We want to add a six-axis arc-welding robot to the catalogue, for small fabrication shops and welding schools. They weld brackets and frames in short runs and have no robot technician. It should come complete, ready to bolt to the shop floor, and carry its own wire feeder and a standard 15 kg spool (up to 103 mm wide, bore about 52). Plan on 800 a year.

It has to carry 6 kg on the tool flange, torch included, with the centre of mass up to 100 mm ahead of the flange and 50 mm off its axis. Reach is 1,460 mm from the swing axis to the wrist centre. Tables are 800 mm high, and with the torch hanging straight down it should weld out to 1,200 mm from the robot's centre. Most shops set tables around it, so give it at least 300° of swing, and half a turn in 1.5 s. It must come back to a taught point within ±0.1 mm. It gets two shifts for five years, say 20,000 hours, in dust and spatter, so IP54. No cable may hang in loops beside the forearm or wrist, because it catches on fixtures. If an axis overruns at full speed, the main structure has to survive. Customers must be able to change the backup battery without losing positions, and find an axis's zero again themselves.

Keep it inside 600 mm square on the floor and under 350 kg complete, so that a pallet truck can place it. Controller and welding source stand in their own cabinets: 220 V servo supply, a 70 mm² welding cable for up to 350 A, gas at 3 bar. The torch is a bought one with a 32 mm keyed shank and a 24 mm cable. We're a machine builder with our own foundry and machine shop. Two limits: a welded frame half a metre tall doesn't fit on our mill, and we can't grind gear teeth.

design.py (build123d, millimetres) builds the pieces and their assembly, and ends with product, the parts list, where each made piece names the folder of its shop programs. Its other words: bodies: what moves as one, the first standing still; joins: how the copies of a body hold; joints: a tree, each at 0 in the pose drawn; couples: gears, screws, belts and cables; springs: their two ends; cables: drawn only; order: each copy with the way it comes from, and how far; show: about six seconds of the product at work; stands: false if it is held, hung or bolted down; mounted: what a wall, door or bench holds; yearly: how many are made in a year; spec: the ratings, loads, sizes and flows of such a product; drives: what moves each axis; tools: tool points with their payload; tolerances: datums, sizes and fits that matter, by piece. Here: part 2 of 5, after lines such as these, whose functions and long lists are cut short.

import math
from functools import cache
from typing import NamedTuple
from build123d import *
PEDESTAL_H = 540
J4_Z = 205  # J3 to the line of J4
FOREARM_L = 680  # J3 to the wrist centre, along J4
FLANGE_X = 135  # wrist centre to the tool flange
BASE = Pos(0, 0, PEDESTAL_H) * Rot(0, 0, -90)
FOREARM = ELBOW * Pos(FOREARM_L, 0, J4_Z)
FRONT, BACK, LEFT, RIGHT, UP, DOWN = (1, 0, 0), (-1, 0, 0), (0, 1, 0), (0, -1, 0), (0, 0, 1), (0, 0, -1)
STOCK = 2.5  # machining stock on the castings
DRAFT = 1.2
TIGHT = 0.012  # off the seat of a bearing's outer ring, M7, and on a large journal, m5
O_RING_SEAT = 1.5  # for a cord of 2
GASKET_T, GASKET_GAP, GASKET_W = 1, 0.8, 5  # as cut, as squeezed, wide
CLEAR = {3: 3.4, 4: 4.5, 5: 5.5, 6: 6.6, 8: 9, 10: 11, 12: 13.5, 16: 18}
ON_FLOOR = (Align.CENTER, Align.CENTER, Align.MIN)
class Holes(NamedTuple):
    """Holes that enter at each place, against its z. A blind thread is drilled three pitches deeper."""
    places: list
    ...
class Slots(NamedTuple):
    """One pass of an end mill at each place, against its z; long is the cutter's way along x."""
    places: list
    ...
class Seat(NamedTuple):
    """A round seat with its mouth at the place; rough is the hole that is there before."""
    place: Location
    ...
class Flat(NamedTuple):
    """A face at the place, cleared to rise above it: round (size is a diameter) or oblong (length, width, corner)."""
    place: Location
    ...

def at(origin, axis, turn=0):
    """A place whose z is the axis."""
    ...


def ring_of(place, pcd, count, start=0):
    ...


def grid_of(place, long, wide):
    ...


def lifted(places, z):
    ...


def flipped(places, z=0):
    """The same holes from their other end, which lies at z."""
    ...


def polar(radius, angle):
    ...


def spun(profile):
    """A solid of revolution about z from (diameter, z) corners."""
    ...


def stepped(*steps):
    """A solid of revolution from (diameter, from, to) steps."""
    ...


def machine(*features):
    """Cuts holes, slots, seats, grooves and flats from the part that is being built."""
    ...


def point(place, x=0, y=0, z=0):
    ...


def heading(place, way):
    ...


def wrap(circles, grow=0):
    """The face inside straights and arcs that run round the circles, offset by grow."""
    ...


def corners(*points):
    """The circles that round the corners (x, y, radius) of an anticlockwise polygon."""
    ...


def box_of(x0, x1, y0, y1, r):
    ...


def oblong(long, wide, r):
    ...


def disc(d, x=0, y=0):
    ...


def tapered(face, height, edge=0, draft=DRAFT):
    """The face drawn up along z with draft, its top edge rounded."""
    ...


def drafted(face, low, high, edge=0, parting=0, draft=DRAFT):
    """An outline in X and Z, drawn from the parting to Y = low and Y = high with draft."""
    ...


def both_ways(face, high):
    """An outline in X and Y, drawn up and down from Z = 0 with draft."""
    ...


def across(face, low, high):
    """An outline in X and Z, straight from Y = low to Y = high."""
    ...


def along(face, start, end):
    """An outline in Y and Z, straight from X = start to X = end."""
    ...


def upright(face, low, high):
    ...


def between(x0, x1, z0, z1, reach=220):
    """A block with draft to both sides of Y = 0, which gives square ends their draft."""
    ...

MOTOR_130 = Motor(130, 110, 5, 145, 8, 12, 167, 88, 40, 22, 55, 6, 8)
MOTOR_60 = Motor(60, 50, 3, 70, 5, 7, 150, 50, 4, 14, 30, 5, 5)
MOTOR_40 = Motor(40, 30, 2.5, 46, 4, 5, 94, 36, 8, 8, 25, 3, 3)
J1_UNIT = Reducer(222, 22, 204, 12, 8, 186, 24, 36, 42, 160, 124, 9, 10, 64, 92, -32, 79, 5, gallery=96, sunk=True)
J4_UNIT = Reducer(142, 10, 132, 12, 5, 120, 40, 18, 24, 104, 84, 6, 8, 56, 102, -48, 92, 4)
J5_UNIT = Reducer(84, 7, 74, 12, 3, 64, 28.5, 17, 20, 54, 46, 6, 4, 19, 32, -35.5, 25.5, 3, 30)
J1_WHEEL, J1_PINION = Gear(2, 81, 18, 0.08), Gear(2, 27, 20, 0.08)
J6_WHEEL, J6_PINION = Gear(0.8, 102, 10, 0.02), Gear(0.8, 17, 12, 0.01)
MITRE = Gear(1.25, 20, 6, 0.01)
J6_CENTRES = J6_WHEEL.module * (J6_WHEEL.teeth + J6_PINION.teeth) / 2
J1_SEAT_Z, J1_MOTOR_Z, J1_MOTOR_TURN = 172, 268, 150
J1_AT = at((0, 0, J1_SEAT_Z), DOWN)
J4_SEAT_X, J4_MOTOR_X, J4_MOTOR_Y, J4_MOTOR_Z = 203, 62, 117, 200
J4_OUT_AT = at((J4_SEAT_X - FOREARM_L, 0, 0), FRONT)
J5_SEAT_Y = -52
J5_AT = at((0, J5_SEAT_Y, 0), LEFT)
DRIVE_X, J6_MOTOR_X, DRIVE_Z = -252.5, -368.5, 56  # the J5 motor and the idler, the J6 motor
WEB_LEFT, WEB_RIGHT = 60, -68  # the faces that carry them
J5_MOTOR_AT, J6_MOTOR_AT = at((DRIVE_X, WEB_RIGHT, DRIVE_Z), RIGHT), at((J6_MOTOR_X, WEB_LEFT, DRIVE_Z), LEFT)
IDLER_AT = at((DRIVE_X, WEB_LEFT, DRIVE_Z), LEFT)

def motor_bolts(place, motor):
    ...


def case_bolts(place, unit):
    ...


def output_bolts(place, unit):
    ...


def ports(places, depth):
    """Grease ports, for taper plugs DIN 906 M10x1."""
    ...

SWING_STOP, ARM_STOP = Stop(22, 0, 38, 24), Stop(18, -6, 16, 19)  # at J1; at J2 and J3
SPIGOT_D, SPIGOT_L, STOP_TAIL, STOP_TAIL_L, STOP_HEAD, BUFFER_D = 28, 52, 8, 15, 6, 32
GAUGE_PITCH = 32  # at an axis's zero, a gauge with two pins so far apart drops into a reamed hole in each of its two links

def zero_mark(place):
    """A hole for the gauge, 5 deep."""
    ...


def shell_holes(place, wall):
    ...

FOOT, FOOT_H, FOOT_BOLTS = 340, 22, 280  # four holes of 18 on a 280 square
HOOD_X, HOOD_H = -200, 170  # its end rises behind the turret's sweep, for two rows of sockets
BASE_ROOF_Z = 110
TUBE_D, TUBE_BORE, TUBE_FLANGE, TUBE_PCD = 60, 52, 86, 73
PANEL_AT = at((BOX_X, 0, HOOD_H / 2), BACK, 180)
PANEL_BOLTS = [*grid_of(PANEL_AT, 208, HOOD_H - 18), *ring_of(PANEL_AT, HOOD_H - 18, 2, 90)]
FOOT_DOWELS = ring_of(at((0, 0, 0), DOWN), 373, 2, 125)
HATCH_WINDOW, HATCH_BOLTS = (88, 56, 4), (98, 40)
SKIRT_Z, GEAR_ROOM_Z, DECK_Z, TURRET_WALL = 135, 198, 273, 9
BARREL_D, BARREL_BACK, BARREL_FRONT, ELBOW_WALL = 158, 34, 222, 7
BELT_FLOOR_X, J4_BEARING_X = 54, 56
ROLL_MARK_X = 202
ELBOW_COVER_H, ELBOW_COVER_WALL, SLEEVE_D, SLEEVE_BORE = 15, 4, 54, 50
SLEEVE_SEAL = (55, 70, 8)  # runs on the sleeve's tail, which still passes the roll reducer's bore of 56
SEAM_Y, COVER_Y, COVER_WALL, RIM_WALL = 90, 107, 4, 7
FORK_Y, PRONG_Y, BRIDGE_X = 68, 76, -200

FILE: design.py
SIDE = [(0, 0, 59), (-28, 209, -150), (-249, 38, 60), (-385, 83, 15), (-442, 63, 12), (-442, 24, 12), (-250, -44, -60), (-100, -113, -90)]
SIDE_BOLTS = [(52, -11), (-36, 53), (-258, 92), (-446, 66), (-446, 20), (-278, 22), (-49, -32)]
BEAM = corners((-440, 40, 0), (-440, -55, 0), (-404, -38, 60), (-290, -22, 400), (-70, -22, 0), (-70, 20, 0))
BEAM_PLAN = [(-445, 59), (-300, 73), (-235, 77), (-60, 77)]  # half its width along its length
FOREARM_BACK = J4_OUT_AT.position.X + J4_UNIT.out_z - 3
FOREARM_FLANGE_D, FOREARM_FLANGE_X = 152, -436
MOTOR_FLOOR_Z, CHANNEL_Z = 25, 18
MOTOR_PLATE, MOTOR_PLATE_BOLTS = (79, 50, 4), [(-32, 17), (-32, -17), (32, 0)]
IDLER_PCD, IDLER_BODY, IDLER_TRAVEL = 40, 27, 4
# The ball bearing opposite the J5 reducer, a 61812, is pressed on its trunnion at the bench. Its outer ring slides into the prong and floats there: the reducer locates the wrist
SUPPORT_Y, SUPPORT_D, SUPPORT_W, SUPPORT_FLOAT = 70, 78, 10, 0.5
J5_FLANGE_Y = J5_SEAT_Y + J5_UNIT.flange
BAY_AT, BAY_WINDOW, BAY_COVER = at(((DRIVE_X + J6_MOTOR_X) / 2, 0, CHANNEL_Z), DOWN), (64, 72, 8), (78, 100, 4)  # under the plugs of both motors
BAY_BOLTS = grid_of(Pos(), 56, 86)
BAY_SOCKET_AT, BRIDGE_R = at((-226, 40, CHANNEL_Z), DOWN, 180), 14  # the last rounds the bridge's lower edge for the torch cable
BEND_MARK_Y, BEND_BOSS_D = -60, 104
FIXTURE_XZ = [(-424, 38), (-424, 60), (-310.5, 38), (-310.5, 78)]  # through both webs, under the covers: the casting is screwed down by them
FIXTURE_HOLES = Holes([at((x, y, z), way) for y, way in ((WEB_LEFT + 3, LEFT), (WEB_RIGHT - 3, RIGHT)) for x, z in FIXTURE_XZ], CLEAR[6], 11, through=True)


def plate_bolts(place):
    return [place * Pos(x, y, 0) for x, y in MOTOR_PLATE_BOLTS]


def side_bolts(side, y=SEAM_Y):
    return [at((x, side * y, z), (0, side, 0)) for x, z in SIDE_BOLTS]


def forearm_side(side, motor):
    return [Flat(at((-198, side * SEAM_Y, 20), (0, side, 0)), (530, 180, 5)), Flat(motor, (MOTOR_PLATE[0] + 5, MOTOR_PLATE[1] + 4, 6), rise=3),
            Holes(plate_bolts(motor), 4, 8, True, True), Holes(side_bolts(side), 4, 10, True)]


FOREARM_LEFT = [*forearm_side(1, J6_MOTOR_AT), Flat(IDLER_AT, 60, rise=3), Seat(IDLER_AT, IDLER_BODY + IDLER_TRAVEL + 1, 8, 0, 0),
                Holes(ring_of(IDLER_AT, IDLER_PCD, 3), 4, 8, True, True), Seat(at((0, SUPPORT_Y + 12, 0), LEFT), SUPPORT_D + 0.02, 12 + SUPPORT_FLOAT, 72)]
BEND_SEAT = Seat(at((0, J5_FLANGE_Y, 0), RIGHT), J5_UNIT.body, 9, 58)
FOREARM_RIGHT = [*forearm_side(-1, J5_MOTOR_AT), Flat(BEND_SEAT.place, J5_UNIT.od + 2, 58, 3), BEND_SEAT, Holes(flipped(case_bolts(J5_AT, J5_UNIT), J5_UNIT.flange), 3, 9, True, True)]
FOREARM_END = [Flat(at((FOREARM_BACK, 0, 0), BACK), FOREARM_FLANGE_D + 8, 48), Seat(at((FOREARM_BACK, 0, 0), BACK), J4_UNIT.out_d, 3, 48),
               Seat(at((FOREARM_BACK + 3, 0, 0), BACK), SLEEVE_D + 12, 3, 48, 0),
               Holes(flipped(output_bolts(J4_OUT_AT, J4_UNIT)), CLEAR[8], FOREARM_FLANGE_X - FOREARM_BACK - 3, through=True)]
# The flange's two upper screws are driven through the bridge, whose holes are then plugged
BRIDGE_HOLES = Holes([at((BRIDGE_X + 1, p.position.Y, p.position.Z), FRONT) for p in FOREARM_END[-1].places if p.position.Z > MOTOR_FLOOR_Z], 16, 10, True, True, pitch=1.5)
FOREARM_UNDER = [Holes([BAY_AT * place for place in BAY_BOLTS], 4, MOTOR_FLOOR_Z - CHANNEL_Z, True, True), *shell_holes(BAY_SOCKET_AT, MOTOR_FLOOR_Z - CHANNEL_Z),
                 zero_mark(at((0, BEND_MARK_Y, -BEND_BOSS_D / 2), DOWN)), zero_mark(at((ROLL_MARK_X + GAUGE_PITCH - FOREARM_L, 0, -FOREARM_FLANGE_D / 2), DOWN))]


def beam_plan(inset, low, high):
    half = [(x, y - inset, 80 if 0 < k < 3 else 0) for k, (x, y) in enumerate(BEAM_PLAN)]
    return upright(wrap(corners(*((x, -y, r) for x, y, r in half), *half[::-1])), low, high)


@cache
def forearm_form():
    grow = (SEAM_Y + STOCK) * math.tan(math.radians(DRAFT))
    with BuildPart() as form:
        add(drafted(wrap(SIDE, grow), -SEAM_Y - STOCK, SEAM_Y + STOCK) & between(FOREARM_BACK - STOCK - 1, 100, -100, 150))
        add(drafted(wrap(BEAM), -SEAM_Y, SEAM_Y) & beam_plan(0, -80, 80))
        flange = spun([(0, -470), (FOREARM_FLANGE_D, -470), (FOREARM_FLANGE_D, FOREARM_FLANGE_X - 3), (FOREARM_FLANGE_D - 14, FOREARM_FLANGE_X + 6), (116, -416), (0, -410)])
        add(flange.moved(at((0, 0, 0), FRONT)) & between(FOREARM_BACK - STOCK - 1, 100, -100, 150))
    return form.part


@cache
def forearm_prints():
    """The fork's gap and the channel for the torch cable, which is open below."""
    gap = drafted(wrap(box_of(BRIDGE_X, 80, -80, 115, 8)), -FORK_Y, FORK_Y, 4)
    channel = drafted(wrap(box_of(FOREARM_FLANGE_X - 5, BRIDGE_X + 20, -95, CHANNEL_Z, 4)), -SEAM_Y, SEAM_Y) & beam_plan(9, -100, 80)
    return gap, channel & along(oblong(300, 300, 0), FOREARM_FLANGE_X, 0)


@cache
def forearm_core():
    inside = wrap(SIDE, -RIM_WALL)
    with BuildPart() as core:
        add(forearm_prints())
        with Locations(at((0, -FORK_Y - 1, 0), LEFT)):
            add(spun([(0, 0), (BEND_BOSS_D + 2, 0), (BEND_BOSS_D - 6, FORK_Y - 35), (0, FORK_Y - 35)]), mode=Mode.SUBTRACT)  # boss of the J5 reducer
        hump = wrap(box_of(FOREARM_FLANGE_X, BRIDGE_X - 9, MOTOR_FLOOR_Z, 120, 3))
        add(across(inside, WEB_RIGHT + 8, WEB_LEFT - 8) & across(hump, -SEAM_Y, SEAM_Y))
        with Locations(BAY_AT):
            add([upright(oblong(*BAY_WINDOW), -12, 0), upright(oblong(BAY_COVER[0] + 3, BAY_COVER[1] + 4, 5), 0, 5)])  # with a level seat for its cover
        add(upright(oblong(36, 36, 4), 0, 5).moved(BAY_SOCKET_AT))
        corner = BRIDGE_X - BRIDGE_R, CHANNEL_Z + BRIDGE_R
        add(across(pierced(wrap(box_of(corner[0], BRIDGE_X + 2, CHANNEL_Z - 2, corner[1], 0)), (2 * BRIDGE_R, *corner)), -10, 10))
        for side, motor in ((1, J6_MOTOR_AT), (-1, J5_MOTOR_AT)):
            web, out = motor.position.Y + 2 * side, side * (SEAM_Y + 20)
            pocket = across(inside, *sorted((side * PRONG_Y, out))).fuse(across(inside, *sorted((web, out))) & across(hump, -120, 120))
            bosses = [across(disc(12, x, z), -SEAM_Y - STOCK, SEAM_Y + STOCK) for x, z in SIDE_BOLTS]
            add(pocket.cut(*bosses, across(disc(90), 0, SUPPORT_Y + 12)))
            with Locations(motor * Pos(0, 0, -12)):
                add(upright(oblong(54, 44, 4), 0, 16))
        add(across(disc(72), FORK_Y - 1, SEAM_Y))
        add(across(disc(88), -SEAM_Y, J5_FLANGE_Y - STOCK))
        add(across(disc(58), -SEAM_Y, 0))
        add(along(disc(SLEEVE_BORE), FOREARM_BACK - 25, FOREARM_FLANGE_X - 5))
        add(along(disc(SLEEVE_BORE) & wrap(box_of(-30, 30, -30, CHANNEL_Z - 1, 0)), FOREARM_BACK, FOREARM_FLANGE_X + 5))
    return core.part


def make_forearm():
    with BuildPart() as forearm:
        add(forearm_form())
        add(forearm_core(), mode=Mode.SUBTRACT)
        machine(*FOREARM_LEFT, *FOREARM_RIGHT, *FOREARM_END, *FOREARM_UNDER, BRIDGE_HOLES, FIXTURE_HOLES)
    return forearm.part


CAP_D, CAP_SEAT, CAP_PCD, COVER_RIM, COVER_BEVEL = 78, 60, 68, 6, 7
NOTCH_WAYS = (-10, 85, 90, 145, 225, -90, -120)  # each screw lies in a notch that opens this way


def cover_face(side):
    return [Flat(at((-198, side * (SEAM_Y + GASKET_GAP), 20), (0, -side, 0)), (530, 180, 5))]


def cover_holes(side):
    return [Seat(at((0, side * COVER_Y, 0), (0, side, 0)), CAP_SEAT, COVER_WALL + 1, 0, 0.5),
            Holes(side_bolts(side, SEAM_Y + COVER_RIM), CLEAR[4], COVER_RIM, through=True),
            Holes(ring_of(at((0, side * COVER_Y, 0), (0, side, 0)), CAP_PCD, 3), 3, COVER_WALL, True, True)]


def cover_shell(side, *levels):
    return Solid.make_loft([wrap(SIDE, grow).moved(Plane.XZ.offset(-side * y).location).outer_wire() for y, grow in levels], True)


def cover_form(side):
    notch = tapered(wrap([(0, 0, 4.6), (22, 0, 7)]), 14, draft=-4)
    with BuildPart() as form:
        add(cover_shell(side, (SEAM_Y - STOCK, 0.2), (SEAM_Y + COVER_RIM + 1, -0.4), (COVER_Y - 2, -COVER_BEVEL + 2), (COVER_Y, -COVER_BEVEL - 1)))
        with Locations(*(place * Rot(0, 0, -side * way) for place, way in zip(cover_holes(side)[1].places, NOTCH_WAYS))):
            add(notch, mode=Mode.SUBTRACT)
    return form.part


def cover_core(side):
    with BuildPart() as core:
        add(cover_shell(side, (SEAM_Y - STOCK, -4.5), (SEAM_Y + COVER_RIM, -5.2), (COVER_Y - COVER_WALL, -COVER_BEVEL - 2)))
        with Locations(*side_bolts(side)):
            add(spun([(0, -5), (16, -5), (19, 16), (0, 16)]), mode=Mode.SUBTRACT)  # bosses
    return core.part


def side_cover(side):
    with BuildPart() as cover:
        add(cover_form(side))
        add(cover_core(side), mode=Mode.SUBTRACT)
        machine(*cover_face(side), *cover_holes(side))
    return cover.part


def make_left_cover():
    return side_cover(1)


def make_right_cover():
    return side_cover(-1)


def gasket_opening():
    return pierced(wrap(SIDE, -GASKET_W), *((12, x, z) for x, z in SIDE_BOLTS))


def gasket_holes():
    return [(CLEAR[4], x, z) for x, z in SIDE_BOLTS]


def make_cover_gasket():
    return plate(pierced(wrap(SIDE), gasket_opening(), *gasket_holes()), GASKET_T)


# ---------------------------------------------------------------- wrist
BLOCK_BACK, BLOCK_FRONT, END_FRONT = 65, 106, 128
YOKE_RIGHT, GAP_RIGHT, GAP_LEFT, YOKE_LEFT = -34, -22, 23, 66
BLOCK_R, YOKE_R = 57, 34
BLOCK = [(0, 0, BLOCK_R), (J6_CENTRES, 0, YOKE_LEFT - J6_CENTRES)]  # in Y and Z, with the prow over the pinion
YOKE = [(0, 0, YOKE_R), (BLOCK_BACK, -36, 0), (BLOCK_BACK + 10, -36, 0), (BLOCK_BACK + 10, 36, 0), (BLOCK_BACK, 36, 0)]
TRUNNION_D, TRUNNION_Y, TRUNNION_END = 60, 64, 85.5
TRUNNION_BOLTS = [at((0, TRUNNION_Y, 0), LEFT, turn) * Pos(23, 0, 0) for turn in (60, 120, 240, 300)]
J6_BEARING_X, GEAR_FLOOR_X, PINION_BEARINGS_X = 103, 86, (26, 79)
SMALL_BEARING, PINION_BEARING, TAIL_BEARING = (8, 22, 7), (10, 22, 6), (8, 19, 6)  # bore, outside and width of 608, 6900 and 698
HOLLOW_D, MITRE_FLOOR_Y, MITRE_PIN = 38, 33, 18  # the last: from the mitre gears' apex to their pins
REAR_SEAL, REAR_SEAL_X = (42, 55, 7), GEAR_FLOOR_X - 8  # shuts the gear room on the flange's tail
CARTRIDGE_D, ECCENTRIC = 27, 0.4
CARTRIDGE_AT = at((0, J6_CENTRES, -ECCENTRIC), FRONT)
CARTRIDGE_LOCK_X = 42
CARTRIDGE_LOCK = Holes([at((CARTRIDGE_LOCK_X, J6_CENTRES, -36), DOWN)], 6, 24, True, True)
J5_OUT_Y = J5_SEAT_Y + J5_UNIT.out_z
J6_AT = at((0, 0, 0), FRONT)
END_BOLTS = ring_of(at((BLOCK_FRONT, 0, 0), FRONT), 102, 6, 30)
MITRE_PORT = Holes([at((MITRE_PIN, MITRE_FLOOR_Y, 0), LEFT)], 5, MITRE_FLOOR_Y - GAP_LEFT, True, True)  # for grease, and to drive the pin out
WRIST_PORTS = ports([J6_AT * Rot(0, 0, turn) * at((BLOCK_R, 0, 94.5), FRONT) for turn in (240, 120)], 16)  # the gear room's grease, in and out
# The screws of the bend reducer's output are driven through the left cheek; the two holes in the mitre gears' room are then plugged
DRIVER_LINES = [(p.position.X, p.position.Z) for p in output_bolts(J5_AT, J5_UNIT)]
ACCESS_HOLES = Holes([at((x, TRUNNION_Y, z), LEFT) for x, z in DRIVER_LINES if x < 1], 5, TRUNNION_Y - GAP_LEFT, through=True)
PLUGGED_ACCESS = Holes([at((x, MITRE_FLOOR_Y, z), LEFT) for x, z in DRIVER_LINES if x > 1], 6, MITRE_FLOOR_Y - GAP_LEFT, True, True)
CHEEK_FACE = Slots([at((-YOKE_R - 1, GAP_RIGHT + 9, 0), BACK, 90)], 18, 90, YOKE_R + 30)  # under those screws' heads
TWIST_MARK_X, TWIST_MARK_TURN = 99, 165
WRIST_MARKS = [zero_mark(at((0, BEND_MARK_Y + GAUGE_PITCH, -YOKE_R), DOWN)), zero_mark(J6_AT * Rot(0, 0, TWIST_MARK_TURN) * at((BLOCK_R, 0, TWIST_MARK_X), FRONT))]
WRIST_FRONT = [Flat(at((BLOCK_FRONT, 0, 0), FRONT), 140, 76),
               Seat(at((BLOCK_FRONT, 0, 0), FRONT), 90, BLOCK_FRONT - J6_BEARING_X, 76, 0.5),
               Seat(at((J6_BEARING_X, 0, 0), FRONT), 85, J6_BEARING_X - GEAR_FLOOR_X, 35, 0),
               Seat(at((GEAR_FLOOR_X, 0, 0), FRONT), REAR_SEAL[1], GEAR_FLOOR_X - REAR_SEAL_X, 35),
               Seat(at((REAR_SEAL_X, 0, 0), FRONT), REAR_SEAL[0] + 2, 12, 35, 0),
               Seat(CARTRIDGE_AT * Pos(0, 0, BLOCK_FRONT), CARTRIDGE_D + 2.5, BLOCK_FRONT - GEAR_FLOOR_X, 0, 0),
               Seat(CARTRIDGE_AT * Pos(0, 0, GEAR_FLOOR_X), CARTRIDGE_D, GEAR_FLOOR_X - PINION_BEARINGS_X[0], 0, 0.5),
               Holes([CARTRIDGE_AT * Pos(0, 0, PINION_BEARINGS_X[0])], 18, 4, through=True),
               Holes(END_BOLTS, 4, 10, True)]

WRIST_LEFT = [Flat(at((36, YOKE_LEFT, 0), LEFT), (150, 84, 5)),
              Seat(at((0, YOKE_LEFT, 0), LEFT), TRUNNION_D + 0.03, YOKE_LEFT - TRUNNION_Y, 0, 0.5),
              Flat(at((4.75, MITRE_FLOOR_Y, 0), LEFT), (38.5, 31, 5.5), rise=YOKE_LEFT - MITRE_FLOOR_Y),  # room for the mitre gears
              Seat(at((0, MITRE_FLOOR_Y, 0), LEFT), TAIL_BEARING[1] - TIGHT, TAIL_BEARING[2], 0, 0.5),
              Seat(at((0, MITRE_FLOOR_Y - TAIL_BEARING[2], 0), LEFT), 16, 0.5, 0, 0),
              Holes(TRUNNION_BOLTS, 4, 10, True), MITRE_PORT, ACCESS_HOLES, PLUGGED_ACCESS]
WRIST_RIGHT = [Flat(at((8, YOKE_RIGHT, 0), RIGHT), (96, 84, 6)),
               Seat(at((0, YOKE_RIGHT, 0), RIGHT), J5_UNIT.out_d, J5_OUT_Y - YOKE_RIGHT, 0, 0.5),
               Seat(at((0, J5_OUT_Y, 0), RIGHT), 26, 2, 0, 0),
               Holes([at((MITRE_PIN, J5_OUT_Y, 0), RIGHT)], CLEAR[4], GAP_RIGHT - J5_OUT_Y, through=True),  # for the driver of the mitre plug
               Holes(flipped(output_bolts(J5_AT, J5_UNIT)), CLEAR[J5_UNIT.out_bolt], GAP_RIGHT - J5_OUT_Y, through=True)]


@cache
def wrist_form():
    block = along(wrap(BLOCK), BLOCK_BACK - 3, BLOCK_FRONT + 10)
    block = block.fillet(7, block.faces().sort_by(Axis.X)[0].edges())
    plan = wrap(corners((-40, YOKE_RIGHT - STOCK - 0.5, 0), (BLOCK_BACK - 1.5, YOKE_RIGHT - STOCK - 0.5, 3), (BLOCK_BACK - 1.5, -70, 0),
                        (BLOCK_FRONT + STOCK + 1, -70, 0), (BLOCK_FRONT + STOCK + 1, YOKE_LEFT + STOCK, 0), (-40, YOKE_LEFT + STOCK, 0)))
    with BuildPart() as form:
        add(across(wrap(YOKE), -45, 75) & (along(wrap(BLOCK), 30, 90) + both_ways(wrap(box_of(-50, CARTRIDGE_LOCK_X + 8, -90, 90, 0)), 70)))
        add(block & both_ways(wrap(box_of(BLOCK_BACK - 2.5, 130, -90, 90, 0)), 70))
        add(both_ways(plan, 70), mode=Mode.INTERSECT)
    return form.part


@cache
def wrist_core():
    with BuildPart() as core:
        add(upright(wrap(box_of(-55, BLOCK_BACK - 3, GAP_RIGHT + STOCK, GAP_LEFT, 5)), -55, 55))
        with Locations(at((0, 0, 0), FRONT)):
            add(spun([(0, 50), (44, 50), (45, BLOCK_BACK), (37, BLOCK_BACK + 8), (37, GEAR_FLOOR_X + STOCK), (78, GEAR_FLOOR_X + STOCK), (78, 130), (0, 130)]))
    return core.part


def make_wrist_housing():
    with BuildPart() as wrist:
        add(wrist_form())
        add(wrist_core(), mode=Mode.SUBTRACT)
        machine(*WRIST_FRONT, *WRIST_LEFT, *WRIST_RIGHT, CHEEK_FACE, CARTRIDGE_LOCK, WRIST_PORTS, *WRIST_MARKS)
    return wrist.part


# ---------------------------------------------------------------- pedestal
# The weldment is too large for the mill, so it ends in a cap; the top plate is faced from 25 and reamed on its own, bedded on the cap in epoxy and screwed down
FLOOR_PLATE, FLOOR_T, TOP_PLATE, TOP_T, CAP_PLATE_T = 540, 20, 380, 23, 12
CAP_PLATE_AT = Pos(0, 0, PEDESTAL_H - TOP_T - CAP_PLATE_T)
POST_L = CAP_PLATE_AT.position.Z - FLOOR_T
POST, POST_WALL, POST_R = 280, 8, 20
GUSSET, GUSSET_T = corners((0, 0, 0), (130, 0, 0), (130, 20, 0), (25, 270, 0), (0, 270, 0)), 10
GUSSET_R = (POST / 2 - POST_R) * math.sqrt(2) + POST_R
VENT_D = 100
PLATE_CHAMFER = 1  # on the plates' open edges
ANCHOR_HOLES = Holes([p for size in ((330, 470), (470, 330)) for p in grid_of(Pos(0, 0, FLOOR_T), *size)], CLEAR[16], FLOOR_T, through=True)
TOP_HOLES = Holes(grid_of(Pos(0, 0, TOP_T), FOOT_BOLTS, FOOT_BOLTS), 16, TOP_T, True, True)
TOP_DOWELS = Holes([Pos(*point(BASE * place)[:2], TOP_T) for place in FOOT_DOWELS], 11.97, 15, reamed=True)  # for a round pin and a diamond pin
TOP_THREADS = Holes([p for size in ((336, 150), (150, 336)) for p in grid_of(Pos(0, 0, TOP_T), *size)], 12, TOP_T, True, True)
CAP_PLATE_HOLES = Holes(lifted(TOP_THREADS.places, CAP_PLATE_T - TOP_T), CLEAR[TOP_THREADS.d], CAP_PLATE_T, through=True)


def plate(outline, thickness, *features):
    with BuildPart() as part:
        extrude(outline, thickness, UP)
        if features:
            machine(*features)
    return part.part


def pierced(face, *holes):
    """The face less round holes (d, x, y) and other faces."""
    return face.cut(*(disc(*hole) if isinstance(hole, tuple) else hole for hole in holes)).faces()[0]


def chamfered_plate(outline, thickness, side, *features):
    """The outer edge of its upper or lower side is chamfered."""
    with BuildPart() as part:
        extrude(outline, thickness, UP)
        chamfer(part.faces().sort_by(Axis((0, 0, 0), side))[-1].outer_wire().edges(), PLATE_CHAMFER)
        if features:
            machine(*features)
    return part.part


def floor_outline():
    return pierced(oblong(FLOOR_PLATE, FLOOR_PLATE, 20), (VENT_D, 0, 0))


def top_outline():
    return pierced(oblong(TOP_PLATE, TOP_PLATE, 20), (VENT_D, 0, 0))


def make_floor_plate():
    return chamfered_plate(floor_outline(), FLOOR_T, UP, ANCHOR_HOLES)


def make_top_plate():
    return chamfered_plate(top_outline(), TOP_T, UP, TOP_HOLES, TOP_THREADS, TOP_DOWELS)


def make_cap_plate():
    return chamfered_plate(top_outline(), CAP_PLATE_T, DOWN, CAP_PLATE_HOLES)


def make_gusset():
    return plate(wrap(GUSSET), GUSSET_T)


def make_column():
    with BuildPart() as column:
        with BuildSketch():
            RectangleRounded(POST, POST, POST_R)
            RectangleRounded(POST - 2 * POST_WALL, POST - 2 * POST_WALL, POST_R - POST_WALL, mode=Mode.SUBTRACT)
        extrude(amount=POST_L)
    return column.part


# ---------------------------------------------------------------- connector panel and battery board
PANEL, PANEL_T = (226, HOOD_H - 4, 6), 6
SOCKETS_L, SOCKET_W = (130, 83), 32  # between the screws of bulkhead housings: size 24 B for power, size 10 B for the encoders
LATCH_W, SOCKET_ROW = 57, 42  # over their locking levers; the rows lie so far off the middle, which leaves 27 for the fingers
SOCKETS_AT = [Pos(28, -SOCKET_ROW, PANEL_T), Pos(28, SOCKET_ROW, PANEL_T)]
WELD_SOCKET_AT, GAS_INLET_AT = Pos(-78, 6, PANEL_T), Pos(-66, 52, PANEL_T)
WELD_SOCKET_D, WELD_SOCKET_BOLTS = 29, 34
EARTH_AT = at((-24, 0, 0), DOWN, 180)
SOCKET_SCREWS = [*(p for place, long in zip(SOCKETS_AT, SOCKETS_L) for p in grid_of(place, long, SOCKET_W)), *grid_of(WELD_SOCKET_AT, WELD_SOCKET_BOLTS, WELD_SOCKET_BOLTS)]
PANEL_HOLES = [Holes([*SOCKET_SCREWS, *flipped([EARTH_AT], -PANEL_T)], 4, PANEL_T, True, True), Holes([GAS_INLET_AT], 10, PANEL_T, True, True, pitch=1),
               Holes(lifted([PANEL_AT.inverse() * p for p in PANEL_BOLTS], PANEL_T), CLEAR[5], PANEL_T, through=True)]
# The board rides on a hatch of its own, clear of the sockets: the cell is changed with the controller on, and the encoders keep their counts
HATCH = (108, 70, 6)
HATCH_GASKET_T = 2  # soft rubber, squeezed from 3, as its seat on the base is cast
BOARD, BOARD_T, BOARD_HOLES, STANDOFF_H = (52, 84, 2), 1.6, (44, 76), 10
BOARD_PLUG, CELL_HOLDER = (-14, 22), (8, -26)
HOLDER_PEGS = [(2.64, CELL_HOLDER[0] + x, CELL_HOLDER[1] + y) for x, y in ((-6, 2.75), (6, 49.25))]
BOARD_AT = Pos(0, 0, -STANDOFF_H) * Rot(180, 0, 90)
STANDOFFS = grid_of(BOARD_AT * Pos(0, 0, -STANDOFF_H), *BOARD_HOLES)
HATCH_HOLES = [Holes(flipped(STANDOFFS, -PANEL_T), 3, PANEL_T, True, True), Holes(grid_of(Pos(0, 0, PANEL_T), *HATCH_BOLTS), CLEAR[4], PANEL_T, through=True)]


def spots(places, frame=Location()):
    """Where the places lie in X and Y of the frame."""
    return [point(frame.inverse() * place)[:2] for place in places]


def panel_outline():
    openings = [oblong(long - 17, SOCKET_W + 3, 3).moved(Pos(x, y)) for (x, y), long in zip(spots(SOCKETS_AT), SOCKETS_L)]
    return pierced(oblong(*PANEL), (WELD_SOCKET_D + 1, *spots([WELD_SOCKET_AT])[0]), *openings)


def make_connector_panel():  # bedded in sealant
    return plate(panel_outline(), PANEL_T, *PANEL_HOLES)


def make_battery_hatch():
    return plate(oblong(*HATCH), PANEL_T, *HATCH_HOLES)


def make_hatch_gasket():
    return plate(pierced(oblong(*HATCH), oblong(*HATCH_WINDOW), *((CLEAR[4], x, y) for x, y in spots(grid_of(Pos(), *HATCH_BOLTS)))), HATCH_GASKET_T)


def make_battery_board():
    return plate(pierced(oblong(*BOARD), *HOLDER_PEGS, *((3.2, x, y) for x, y in spots(grid_of(Pos(), *BOARD_HOLES)))), BOARD_T)


# ---------------------------------------------------------------- turned pieces: outside and inside as (diameter, z), z rising
class Turned(NamedTuple):
    outside: list
    inside: list = []


def turned(shape, *features):
    with BuildPart() as part:
        low, high = shape.outside[0][1], shape.outside[-1][1]
        add(spun([*shape.outside, *(shape.inside[::-1] or [(0, high), (0, low)])]))
        if features:
            machine(*features)
    return part.part


SLIP = 0.03  # off a shaft that slides into its seat
TUBE_L = DECK_Z + 5 - BASE_ROOF_Z
TUBE_GROOVE = (TUBE_D - 2 * O_RING_SEAT, 10, 12.7)  # diameter, from, to
CABLE_TUBE = Turned([(TUBE_FLANGE, -6), (TUBE_FLANGE, 0), (TUBE_D - SLIP, 0), (TUBE_D - SLIP, TUBE_L - 4), (TUBE_D - 3, TUBE_L)],
                    [(TUBE_BORE + 4, -6), (TUBE_BORE, -4), (TUBE_BORE, TUBE_L - 1), (TUBE_BORE + 2, TUBE_L)])
TUBE_HOLES = Holes(ring_of(at((0, 0, -6), DOWN), TUBE_PCD, 3), CLEAR[5], 6, through=True)


def make_cable_tube():
    root, low, high = TUBE_GROOVE
    return turned(CABLE_TUBE, TUBE_HOLES, Flat(Pos(0, 0, low), TUBE_D + 2, rise=high - low, island=root))


LINER_BORE, LINER_FOOT, LINER_TOP = 48, -9, TUBE_L + 3
TUBE_LINER = Turned([(TUBE_BORE - 0.6, LINER_FOOT), (TUBE_BORE - 0.2, LINER_FOOT + 1), (TUBE_BORE - 0.2, TUBE_L - 22), (TUBE_BORE + 0.09, TUBE_L - 20), (TUBE_BORE + 0.09, TUBE_L), (TUBE_D - 3, TUBE_L), (TUBE_D - 3, LINER_TOP)],
                    [(LINER_BORE + 2, LINER_FOOT), (LINER_BORE, LINER_FOOT + 4), (LINER_BORE, TUBE_L - 2), (LINER_BORE + 1.5, TUBE_L + 1.5), (LINER_BORE + 5, LINER_TOP)])  # keeps the harness off the steel


def make_tube_liner():
    return turned(TUBE_LINER)


def stop_profile(stop):
    """Threaded tail, spigot, neck, and a head that keeps the buffer on."""
    tip, top = -SPIGOT_L - STOP_TAIL_L, stop.buffer + STOP_HEAD
    return [(STOP_TAIL - 2, tip), (STOP_TAIL, tip + 1), (STOP_TAIL, -SPIGOT_L), (SPIGOT_D - 2, -SPIGOT_L), (SPIGOT_D - SLIP, 1 - SPIGOT_L), (SPIGOT_D - SLIP, stop.root - 3),
            (stop.neck, stop.root), (stop.neck, stop.buffer), (stop.neck + 4, stop.buffer), (stop.neck + 4, top - 1), (stop.neck + 2, top)]


TAIL_RELIEF = (STOP_TAIL - 2, -SPIGOT_L - 3, -SPIGOT_L)  # diameter, from, to


def stop_flats(stop):
    return Slots([place * Rot(0, 0, 90) for place in ring_of(Pos(0, 0, stop.buffer + STOP_HEAD), stop.flats + 10, 2)], 10, 24, STOP_HEAD + 0.5)


def stop_post(stop):
    root, low, high = TAIL_RELIEF
    return turned(Turned(stop_profile(stop)), stop_flats(stop), Flat(Pos(0, 0, low), STOP_TAIL + 2, rise=high - low, island=root))


def make_stop_collar():
    return stop_post(ARM_STOP)


def make_swing_stop_post():
    return stop_post(SWING_STOP)


SLEEVE_L = J4_SEAT_X + J4_UNIT.out_z - BARREL_BACK + ELBOW_COVER_H + 2
SLEEVE = Turned([(SLEEVE_SEAL[0] - 2, -SLEEVE_L), (SLEEVE_SEAL[0], -SLEEVE_L + 1), (SLEEVE_SEAL[0], -SLEEVE_L + 12), (SLEEVE_D, -SLEEVE_L + 13), (SLEEVE_D, 0), (SLEEVE_D + 11.8, 0), (SLEEVE_D + 11.8, 3)],
                [(SLEEVE_BORE, -SLEEVE_L), (SLEEVE_BORE, 3)])


def make_cable_sleeve():
    return turned(SLEEVE)


def tip_d(gear):
    return gear.module * (gear.teeth + 2)


def flank(gear):
    """Radius and half the tooth's angle, from root to tip."""
    pitch, alpha = gear.module * gear.teeth / 2, math.radians(20)
    base, root, tip = pitch * math.cos(alpha), pitch - 1.25 * gear.module, pitch + gear.module
    start = max(base, root)

    def half(r):
        a = math.acos(min(base / r, 1))
        return math.degrees((math.pi * gear.module / 2 - gear.backlash) / (2 * pitch) + math.tan(alpha) - alpha - math.tan(a) + a)

    return [(r, half(r)) for r in ([root] if root < base else []) + [start, (start + tip) / 2, tip]]


def gear_face(gear):
    """Involute teeth, one of them on x."""
    side, step, edges = flank(gear), 360 / gear.teeth, []
    for k in range(gear.teeth):
        up, down = [polar(r, k * step - a) for r, a in side], [polar(r, k * step + a) for r, a in side[::-1]]
        edges += [Edge.make_three_point_arc(*up[-3:]), Edge.make_line(up[-1], down[0]), Edge.make_three_point_arc(*down[:3]),
                  Edge.make_line(down[-1], polar(side[0][0], (k + 1) * step - side[0][1]))]
        if len(side) > 3:
            edges += [Edge.make_line(*up[:2]), Edge.make_line(*down[-2:])]
    return Face(Wire(edges))


def toothed(shape, face, low, high, *features):
    """A turned blank with teeth cut between two heights."""
    with BuildPart() as part:
        add(turned(shape, *features))
        add(upright(disc(400), low - 0.01, high + 0.01) - upright(face, low - 1, high + 1), mode=Mode.SUBTRACT)
    return part.part


def keyway(motor):
    """Its width, and how far it reaches from the axis (DIN 6885)."""
    return motor.key, motor.shaft / 2 + 0.47 * motor.key


def keyway_cut(motor, low, high):
    width, reach = keyway(motor)
    return upright(wrap(box_of(0, reach, -width / 2, width / 2, 0)), low, high)


CENTRE_GEAR_AT = J1_AT * Pos(0, 0, J1_UNIT.in_z) * Rot(180, 0, J1_MOTOR_TURN)
CENTRE_GEAR = Turned([(tip_d(J1_WHEEL) + 0.02, -2), (tip_d(J1_WHEEL) + 0.02, J1_WHEEL.width - 2)],
                     [(J1_UNIT.in_d + SLIP, -2), (J1_UNIT.in_d + SLIP, 0), (J1_UNIT.bore, 0), (J1_UNIT.bore, 9), (136, 9), (140, J1_WHEEL.width - 2)])
CENTRE_GEAR_HOLES = Holes(ring_of(Pos(0, 0, 9), J1_UNIT.in_pcd, 6), CLEAR[5], 9, through=True)


def make_centre_gear():
    return toothed(CENTRE_GEAR, gear_face(J1_WHEEL), -2, J1_WHEEL.width - 2, CENTRE_GEAR_HOLES)


PINION_Z = 47
PINION_END = PINION_Z + J1_PINION.width
SWING_PINION = Turned([(38, MOTOR_130.shoulder), (40, MOTOR_130.shoulder + 1), (40, PINION_Z), (tip_d(J1_PINION) + 0.02, PINION_Z), (tip_d(J1_PINION) + 0.02, PINION_END)],
                      [(MOTOR_130.shaft + 1, MOTOR_130.shoulder), (MOTOR_130.shaft, MOTOR_130.shoulder + 0.5), (MOTOR_130.shaft, MOTOR_130.shaft_l + 1),
                       (32, MOTOR_130.shaft_l + 1), (32, PINION_END)])


def make_swing_pinion():
    with BuildPart() as pinion:
        add(toothed(SWING_PINION, gear_face(J1_PINION), PINION_Z, PINION_END))
        add(keyway_cut(MOTOR_130, 0, PINION_END), mode=Mode.SUBTRACT)
    return pinion.part


# ---------------------------------------------------------------- belt drives, HTD 3M and 5M, 9 wide
BELT_W, PULLEY_W = 9, 13
TOOTH_FORM = {3: (0.38, 1.9, 1.28, 0.8), 5: (0.57, 3, 2.16, 1.17)}  # pitch line over the tips, groove's width and depth, belt's back


class Belt(NamedTuple):
    """From a pulley of one tooth count at the place to one of the other, centres away along x."""
    place: Location
    centres: float
    pitch: int
    first: int
    second: int


def belt_between(a, b, axis, pitch, first, second):
    way = Vector(b) - Vector(a)
    return Belt(Plane(a, x_dir=way, z_dir=axis).location, way.length, pitch, first, second)


J4_BELT_X, J5_BELT_Y, INNER_BELT_Y, OUTER_BELT_Y = 37.5, -93.5, 79.5, 92.5
J4_BELT = belt_between((J4_BELT_X, 0, J4_Z), (J4_BELT_X, J4_MOTOR_Y, J4_MOTOR_Z), BACK, 5, 46, 30)
J5_BELT = belt_between((0, J5_BELT_Y, 0), (DRIVE_X, J5_BELT_Y, DRIVE_Z), RIGHT, 5, 28, 25)
J6_FIRST_BELT = belt_between((DRIVE_X, INNER_BELT_Y, DRIVE_Z), (J6_MOTOR_X, INNER_BELT_Y, DRIVE_Z), LEFT, 3, 56, 20)
J6_SECOND_BELT = belt_between((0, OUTER_BELT_Y, 0), (DRIVE_X, OUTER_BELT_Y, DRIVE_Z), LEFT, 5, 40, 16)  # pulls 126 N at the peak torque


def pitch_r(teeth, pitch):
    return teeth * pitch / math.tau


def pulley_d(teeth, pitch):
    return round(2 * (pitch_r(teeth, pitch) - TOOTH_FORM[pitch][0]), 2)


def belt_runs(belt):
    """Radii, the angle at which the runs leave the pulleys, a run's length, and the count of teeth."""
    a, b = pitch_r(belt.first, belt.pitch), pitch_r(belt.second, belt.pitch)
    leave = math.acos((a - b) / belt.centres)
    run = belt.centres * math.sin(leave)
    return a, b, leave, run, round(2 * (a * (math.pi - leave) + run + b * leave) / belt.pitch)


def first_pulley(belt):
    """The middle of that pulley, with x through a groove."""
    return belt.place * Rot(0, 0, 180)


def second_pulley(belt):
    return belt.place * Pos(belt.centres, 0, 0) * Rot(0, 0, belt_runs(belt)[4] % 2 * 180 / belt.second)


def turn_from(a, b):
    """How far place b is turned from place a about their common z."""
    x, y, _ = heading(a.inverse() * b, FRONT)
    return math.degrees(math.atan2(y, x))


def timing_belt(belt):
    a, b, leave, run, count = belt_runs(belt)
    over, width, depth, back = TOOTH_FORM[belt.pitch]
    wrapped = a * (math.pi - leave)
    half = wrapped + run + b * leave

    def spot(s, h):
        s = (s + half) % (2 * half) - half
        side, s = math.copysign(1, s), abs(s)
        if s < wrapped:
            return -(a + h) * math.cos(s / a), side * (a + h) * math.sin(s / a)
        if s < wrapped + run:
            return (a + h) * math.cos(leave) + (s - wrapped) * math.sin(leave), side * ((a + h) * math.sin(leave) - (s - wrapped) * math.cos(leave))
        return belt.centres + (b + h) * math.cos((half - s) / b), side * (b + h) * math.sin((half - s) / b)

    tooth = [(-0.43 * width, 0.03), (-0.22 * width, -0.82 * depth), (0.22 * width, -0.82 * depth), (0.43 * width, 0.03)]
    inside = Wire.make_polygon([spot(k * 2 * half / count + u, h - over) for k in range(count) for u, h in tooth])
    with BuildPart() as part:
        extrude(Face(wrap([(0, 0, a), (belt.centres, 0, b)], back).outer_wire(), [inside]).moved(Pos(0, 0, -BELT_W / 2)), BELT_W, UP)
    return part.part


def pulley_face(teeth, pitch, turn=0):
    _, width, depth, _ = TOOTH_FORM[pitch]
    r = pulley_d(teeth, pitch) / 2
    groove = wrap([(r - depth + width / 2, 0, width / 2), (r + 2, 0, width / 2)])
    return disc(2 * r).cut(*(groove.moved(Rot(0, 0, turn + 360 * k / teeth)) for k in range(teeth))).faces()[0]


def stock_pulley(teeth, pitch, middle, hubs, bore, turn=0, flanged=True):
    """Its teeth lie about z = middle; hubs are (diameter, from, to). Only the smaller of a pair has flanges, so that the belt slides onto the larger."""
    half = PULLEY_W / 2 - 1.2 * flanged
    with BuildPart() as pulley:
        add(upright(pulley_face(teeth, pitch, turn), middle - half, middle + half))
        if flanged:
            with Locations((0, 0, middle - PULLEY_W / 2), (0, 0, middle + half)):
                Cylinder(pulley_d(teeth, pitch) / 2 + 2, 1.2, align=ON_FLOOR)
        for hub in hubs:
            add(stepped(hub))
        add(bore, mode=Mode.SUBTRACT)
    return pulley.part


def motor_pulley(belt, motor, place):
    middle = point(place.inverse() * second_pulley(belt))[2]
    bore = [stepped((motor.shaft, 0, motor.shaft_l + 1), (motor.shaft + 6, motor.shaft_l + 1, 50)), keyway_cut(motor, 0, motor.shaft_l + 1)]
    return stock_pulley(belt.second, belt.pitch, middle, [(motor.shaft + 8, motor.shoulder, middle)], bore)


def rotor_at(belt, place):
    return place * Rot(0, 0, turn_from(place, second_pulley(belt)))


SPINDLE_D, SPINDLE_FLAT = 8, 3  # the small shafts of the J6 train, and their flats from the axis
FLAT_OVERRUN = 0.5  # a flat ends under the bearing, so that the pulley seats on the inner ring alone
PULLEY_WASHER_D, PULLEY_WASHER_T = 12, 2.5  # it spans the bore, and clamps the pulley against a shoulder or a bearing
PULLEY_LOCK = Holes([at((SPINDLE_FLAT + 10, 0, 0), FRONT)], 4, 10, True, True)  # the wrist pulley's set screw bears on the flat


def d_bore(recess=False):
    bore = [upright(disc(SPINDLE_D) & wrap(box_of(-9, SPINDLE_FLAT + 0.02, -9, 9, 0)), -30, 30)]
    return bore + [stepped((PULLEY_WASHER_D + 1, SPINDLE_END + 0.5 - OUTER_BELT_Y, PULLEY_W))] * recess


def large_idler_pulley():
    """Its boss bears on the bearing's inner ring, and the key reaches the seat's screws through it."""
    holes = [upright(disc(5, *polar(IDLER_PCD / 2, way - turn_from(IDLER_AT, IDLER_SHAFT_AT))), -30, 30) for way in (0, 120, 240)]
    boss = (11, WEB_LEFT + IDLER_SHOULDER - INNER_BELT_Y, 0)
    return stock_pulley(J6_FIRST_BELT.first, J6_FIRST_BELT.pitch, 0, [boss], d_bore() + holes, turn_from(IDLER_SHAFT_AT, first_pulley(J6_FIRST_BELT)), False)


def small_idler_pulley():
    return stock_pulley(J6_SECOND_BELT.second, J6_SECOND_BELT.pitch, 0, [], d_bore(True))


def wrist_pulley():
    boss, lock = (11, TRUNNION_SHOULDER - OUTER_BELT_Y, 0), stepped((PULLEY_LOCK.d, -PULLEY_LOCK.depth, 0), (CLEAR[PULLEY_LOCK.d], 0, 20)).moved(PULLEY_LOCK.places[0])
    return stock_pulley(J6_SECOND_BELT.first, J6_SECOND_BELT.pitch, 0, [boss], [*d_bore(True), lock], turn_from(BEVEL_IN_PLACE, FOREARM * first_pulley(J6_SECOND_BELT)), False)


ROLL_SHAFT_AT = first_pulley(J4_BELT) * Rot(180, 0, 0)
ROLL_SHAFT_END = J4_SEAT_X + J4_UNIT.in_z - J4_BELT_X
ROLL_JOURNAL = J4_BEARING_X - J4_BELT_X
ROLL_SHAFT = Turned([(pulley_d(J4_BELT.first, 5), -5.5), (pulley_d(J4_BELT.first, 5), 5.5), (65, 5.5), (65, ROLL_JOURNAL - 2), (78, ROLL_JOURNAL - 2), (80 + TIGHT, ROLL_JOURNAL - 1),
                     (80 + TIGHT, ROLL_JOURNAL + 10), (84, ROLL_JOURNAL + 10), (84, ROLL_JOURNAL + 13), (65, ROLL_JOURNAL + 13), (65, ROLL_SHAFT_END - 8), (108, ROLL_SHAFT_END - 8), (108, ROLL_SHAFT_END + 2)],
                    [(57, -5.5), (57, ROLL_SHAFT_END), (J4_UNIT.in_d + SLIP, ROLL_SHAFT_END), (J4_UNIT.in_d + SLIP, ROLL_SHAFT_END + 2)])
ROLL_SHAFT_HOLES = Holes(ring_of(Pos(0, 0, ROLL_SHAFT_END), J4_UNIT.in_pcd, 6), CLEAR[4], 8, through=True)


def make_roll_shaft():
    return toothed(ROLL_SHAFT, pulley_face(J4_BELT.first, 5), -5.5, 5.5, ROLL_SHAFT_HOLES)


BEND_PULLEY_AT = first_pulley(J5_BELT)
BEND_PULLEY_SEAT = J5_BELT_Y - J5_SEAT_Y - J5_UNIT.in_z
BEND_PULLEY = Turned([(pulley_d(J5_BELT.first, 5), BEND_PULLEY_SEAT - 1.5), (pulley_d(J5_BELT.first, 5), 5.5)],
                     [(J5_UNIT.in_d + SLIP, BEND_PULLEY_SEAT - 1.5), (J5_UNIT.in_d + SLIP, BEND_PULLEY_SEAT), (18, BEND_PULLEY_SEAT), (18, 2), (33, 2), (33, 5.5)])
BEND_PULLEY_HOLES = Holes(ring_of(Pos(0, 0, 2), J5_UNIT.in_pcd, 6), CLEAR[3], 2 - BEND_PULLEY_SEAT, through=True)


def make_bend_pulley():
    return toothed(BEND_PULLEY, pulley_face(J5_BELT.first, 5), BEND_PULLEY_SEAT - 1.5, 5.5, BEND_PULLEY_HOLES)


SLIDE_T, NUT_PLATE_T = 4, 5
SLIDE_THREADS = Holes(motor_bolts(Pos(0, 0, SLIDE_T), MOTOR_40), 4, SLIDE_T, True, True)
NUT_PLATE_THREADS = Holes(motor_bolts(Pos(0, 0, NUT_PLATE_T), MOTOR_60), 5, NUT_PLATE_T, True, True)


def slide_outline():
    slots = [wrap([(x - 1.5, y, CLEAR[4] / 2), (x + 1.5, y, CLEAR[4] / 2)]) for x, y in MOTOR_PLATE_BOLTS]
    return pierced(oblong(*MOTOR_PLATE), (MOTOR_40.pilot + 0.3, 0, 0), *slots)


def make_motor_slide():
    return plate(slide_outline(), SLIDE_T, SLIDE_THREADS)


def nut_plate_outline():
    return pierced(oblong(62, 62, 7), (40, 0, 0))


def make_nut_plate():
    return plate(nut_plate_outline(), NUT_PLATE_T, NUT_PLATE_THREADS)


SMALL_D, SMALL_W = SMALL_BEARING[1:]
SMALL_SEAT, SMALL_LIP = SMALL_D - TIGHT, 19
IDLER_TOP = INNER_BELT_Y - PULLEY_W / 2 - WEB_LEFT - 0.5
IDLER_SHOULDER, IDLER_SPACER = IDLER_TOP - 2, 16  # the spacer sets its two bearings 23 apart
IDLER_FOOT, SPINDLE_END = IDLER_SHOULDER - 2 * SMALL_W - IDLER_SPACER, OUTER_BELT_Y + 2.5
CIRCLIP_T, CIRCLIP_GROOVE, CIRCLIP_SLOT = 1, 23, 1.1  # DIN 472 for a bore of 22; the bearings lie between it and the seat's lip
CIRCLIP_B, CIRCLIP_LUG, CIRCLIP_GAP, CIRCLIP_HOLE = 2.5, 4.2, 5.1, 2  # its back, its lugs, the gap between them, the holes for the pliers
CIRCLIP_Z = IDLER_FOOT - CIRCLIP_SLOT
IDLER_MOUTH = CIRCLIP_Z - 2
IDLER_SEAT = Turned([(IDLER_BODY, IDLER_MOUTH), (IDLER_BODY, 0), (54, 0), (54, 5), (IDLER_BODY, 5), (IDLER_BODY, IDLER_TOP)],
                    [(SMALL_D + 1, IDLER_MOUTH), (SMALL_SEAT, IDLER_MOUTH + 0.5), (SMALL_SEAT, IDLER_SHOULDER), (SMALL_LIP, IDLER_SHOULDER), (SMALL_LIP, IDLER_TOP)])
IDLER_HOLES = Slots([Pos(*polar(IDLER_PCD / 2, way), 5) for way in (0, 120, 240)], 5, IDLER_TRAVEL, 5)  # to tension the belt
IDLER_SHAFT_AT = IDLER_AT * Rot(0, 0, turn_from(IDLER_AT, second_pulley(J6_SECOND_BELT)))
IDLER_SHAFT = Turned([(11, IDLER_FOOT - 3), (11, IDLER_FOOT), (SPINDLE_D - 0.01, IDLER_FOOT), (SPINDLE_D - 0.01, SPINDLE_END - WEB_LEFT - 0.5), (SPINDLE_D - 1, SPINDLE_END - WEB_LEFT)])
IDLER_FLATS = [(IDLER_SHOULDER - FLAT_OVERRUN, SPINDLE_END - WEB_LEFT)]


def make_idler_seat():
    return turned(IDLER_SEAT, IDLER_HOLES, Flat(Pos(0, 0, CIRCLIP_Z), CIRCLIP_GROOVE, rise=CIRCLIP_SLOT))


def end_thread(shape):
    return Holes([Pos(0, 0, shape.outside[-1][1])], 3, 8, True)


def spindle(shape, flats, *features):
    with BuildPart() as shaft:
        add(turned(shape, *features))
        add([upright(wrap(box_of(SPINDLE_FLAT, 9, -9, 9, 0)), *flat) for flat in flats], mode=Mode.SUBTRACT)
    return shaft.part


def make_idler_shaft():
    return spindle(IDLER_SHAFT, IDLER_FLATS, end_thread(IDLER_SHAFT))


# ---------------------------------------------------------------- inside the wrist
MITRE_BACK, MITRE_SPACER = 23, 3  # from the apex to the hub's end; the spacer behind it is chosen to set the mesh
PIN_HOLE = Holes([at((SPINDLE_D / 2, 0, MITRE_PIN), FRONT)], 3, SPINDLE_D, through=True)
PINION_AT = at((0, J6_CENTRES, 0), FRONT)
BEVEL_AT = at((0, J6_CENTRES, 0), LEFT, 180 / MITRE.teeth)

# The bevel shaft passes through the apex, so that its gear lies between two bearings 47 apart: one in the cheek, one in the trunnion
TAIL_BEARING_Z, TRUNNION_SHOULDER = MITRE_FLOOR_Y - TAIL_BEARING[2] - J6_CENTRES, J6_CENTRES + MITRE_BACK + MITRE_SPACER + SMALL_W
BEVEL_SHAFT = Turned([(SPINDLE_D - 1, TAIL_BEARING_Z + 0.3), (SPINDLE_D - 0.01, TAIL_BEARING_Z + 0.8), (SPINDLE_D - 0.01, SPINDLE_END - J6_CENTRES - 0.5), (SPINDLE_D - 1, SPINDLE_END - J6_CENTRES)])
BEVEL_FLATS = [(TRUNNION_SHOULDER - FLAT_OVERRUN - J6_CENTRES, SPINDLE_END - J6_CENTRES)]


def make_bevel_shaft():
    return spindle(BEVEL_SHAFT, BEVEL_FLATS, end_thread(BEVEL_SHAFT), PIN_HOLE)


WHEEL_X = J6_BEARING_X - 2 - J6_WHEEL.width
TWIST_PINION_X, PINION_JOURNAL = WHEEL_X - 1, 10.01
SLEEVE_FROM, PINION_SHOULDER = PINION_BEARINGS_X[0] + SMALL_W, PINION_BEARINGS_X[1] + PINION_BEARING[2]
PINION_SHAFT = Turned([(SPINDLE_D - 1, 10), (SPINDLE_D, 10.5), (SPINDLE_D, SLEEVE_FROM), (9.5, SLEEVE_FROM), (9.5, PINION_BEARINGS_X[1] - 2),
                       (PINION_JOURNAL, PINION_BEARINGS_X[1] - 1), (PINION_JOURNAL, PINION_SHOULDER), (11.5, PINION_SHOULDER), (11.5, TWIST_PINION_X),
                       (tip_d(J6_PINION) + 0.02, TWIST_PINION_X), (tip_d(J6_PINION) + 0.02, TWIST_PINION_X + J6_PINION.width)])
BEARING_SLEEVE = Turned([(SMALL_D - 0.1, SLEEVE_FROM), (SMALL_D - 0.1, PINION_BEARINGS_X[1])], [(SMALL_LIP, SLEEVE_FROM), (SMALL_LIP, PINION_BEARINGS_X[1])])
# Turned by a pin in its end, the cartridge moves the pinion up to 0.4 toward the gear; a set screw in its groove then locks it
CARTRIDGE_END, CARTRIDGE_GROOVE = TWIST_PINION_X - 1, (CARTRIDGE_D - 1, CARTRIDGE_LOCK_X - 3, CARTRIDGE_LOCK_X + 3)
CARTRIDGE = Turned([(CARTRIDGE_D - 1, PINION_BEARINGS_X[0]), (CARTRIDGE_D - 0.02, PINION_BEARINGS_X[0] + 0.5), (CARTRIDGE_D - 0.02, CARTRIDGE_END)])
CARTRIDGE_BORES = [Seat(at((0, ECCENTRIC, PINION_BEARINGS_X[0]), DOWN), SMALL_SEAT, PINION_SHOULDER - PINION_BEARINGS_X[0], 0, 0.4),
                   Holes([at((0, ECCENTRIC, PINION_SHOULDER), DOWN)], 18, CARTRIDGE_END - PINION_SHOULDER, through=True)]
CARTRIDGE_PIN = Holes([Pos(11.3, 0, CARTRIDGE_END)], 2, 2.5, reamed=True)


def make_pinion_cartridge():
    root, low, high = CARTRIDGE_GROOVE
    return turned(CARTRIDGE, *CARTRIDGE_BORES, CARTRIDGE_PIN, Flat(Pos(0, 0, low), CARTRIDGE_D + 2, rise=high - low, island=root))


def make_bearing_sleeve():
    return turned(BEARING_SLEEVE)


def make_pinion_shaft():
    with BuildPart() as shaft:
        add(turned(PINION_SHAFT, PIN_HOLE))
        add(upright(disc(30), TWIST_PINION_X - 0.01, J6_BEARING_X) - upright(gear_face(J6_PINION), 0, FLANGE_X), mode=Mode.SUBTRACT)
    return shaft.part


TRUNNION_AT = at((0, 0, 0), LEFT)
TRUNNION_COLLAR_D, TRUNNION_COLLAR_Y = 63, SUPPORT_Y + SUPPORT_W  # the bearing's inner ring is pressed up to it
TRUNNION = Turned([(TRUNNION_D - 1, TRUNNION_Y), (TRUNNION_D + TIGHT, TRUNNION_Y + 0.5), (TRUNNION_D + TIGHT, TRUNNION_COLLAR_Y),
                   (TRUNNION_COLLAR_D, TRUNNION_COLLAR_Y), (TRUNNION_COLLAR_D, TRUNNION_END - 1), (TRUNNION_COLLAR_D - 2, TRUNNION_END)],
                  [(SMALL_D + 1, TRUNNION_Y), (SMALL_SEAT, TRUNNION_Y + 0.5), (SMALL_SEAT, TRUNNION_SHOULDER), (SMALL_LIP, TRUNNION_SHOULDER), (SMALL_LIP, TRUNNION_END)])
TRUNNION_HOLES = Holes([TRUNNION_AT.inverse() * p for p in lifted(TRUNNION_BOLTS, TRUNNION_END - TRUNNION_Y)], CLEAR[4], TRUNNION_END - TRUNNION_Y, through=True, sink=(8, 4.5))


def make_trunnion():
    return turned(TRUNNION, TRUNNION_HOLES)


# The end cover bears on the bearing's split outer ring alone (13 +0/-0.1 wide), and stands off the housing by a gap that RTV sealant fills
J6_BEARING_W, CLAMP_GAP = 13, 0.3
TAIL_D, TAIL_END, JOURNAL_END = REAR_SEAL[0], REAR_SEAL_X - 3, J6_BEARING_X - 1.8
# No teeth are ground here, so the wheel's are hardened by induction, which leaves its tempered body cold and round
WHEEL_BORE, WHEEL_PRESS = 43, 0.025  # this bore is ground last, true to the pitch circle, and pressed on a seat that is ground in one set-up with the bearing's journal
TWIST_GEAR = Turned([(tip_d(J6_WHEEL) + 0.02, WHEEL_X), (tip_d(J6_WHEEL) + 0.02, J6_BEARING_X - 2), (70, J6_BEARING_X - 2), (70, J6_BEARING_X)],
                    [(WHEEL_BORE, WHEEL_X), (WHEEL_BORE, J6_BEARING_X - 2.5), (WHEEL_BORE + 1, J6_BEARING_X - 2), (61, J6_BEARING_X - 2), (61, J6_BEARING_X)])
TWIST_GEAR_HOLES = Holes(ring_of(at((0, 0, WHEEL_X), DOWN), 52, 6, 30), CLEAR[4], J6_WHEEL.width, through=True)


def make_twist_gear():
    return toothed(TWIST_GEAR, gear_face(J6_WHEEL), WHEEL_X, J6_BEARING_X - 2, TWIST_GEAR_HOLES)


TOOL_PILOT, TOOL_PCD, TOOL_D = 45, 56, 70  # the tool's face: bore 45 H7, six M4, 10 deep, and a pin hole 4 H7
TOOL_FLANGE = Turned([(TAIL_D - 1.5, TAIL_END), (TAIL_D, TAIL_END + 2), (TAIL_D, WHEEL_X - 1.5), (WHEEL_BORE + WHEEL_PRESS, WHEEL_X), (WHEEL_BORE + WHEEL_PRESS, JOURNAL_END),
                      (59, JOURNAL_END), (59.99, JOURNAL_END + 0.5), (59.99, J6_BEARING_X + J6_BEARING_W), (TOOL_D, J6_BEARING_X + J6_BEARING_W), (TOOL_D, FLANGE_X - 2), (TOOL_D - 1.5, FLANGE_X)],
                     [(HOLLOW_D, TAIL_END), (HOLLOW_D, FLANGE_X - 5), (TOOL_PILOT, FLANGE_X - 5), (TOOL_PILOT, FLANGE_X - 0.5), (TOOL_PILOT + 1, FLANGE_X)])
TOOL_HOLES = Holes(ring_of(Pos(0, 0, FLANGE_X), TOOL_PCD, 6), 4, 10, True)
TOOL_PIN = Holes(ring_of(Pos(0, 0, FLANGE_X), TOOL_PCD, 1, 90), 4, 6, reamed=True)
FLANGE_BACK_HOLES = Holes(lifted(TWIST_GEAR_HOLES.places, -J6_WHEEL.width - 0.2), 4, 11, True)
FLANGE_MARK = zero_mark(Rot(0, 0, TWIST_MARK_TURN) * at((TOOL_D / 2, 0, TWIST_MARK_X + GAUGE_PITCH), FRONT))


def make_tool_flange():
    return turned(TOOL_FLANGE, TOOL_HOLES, TOOL_PIN, FLANGE_BACK_HOLES, FLANGE_MARK)


BUSH_SEAT = FLANGE_X - 5
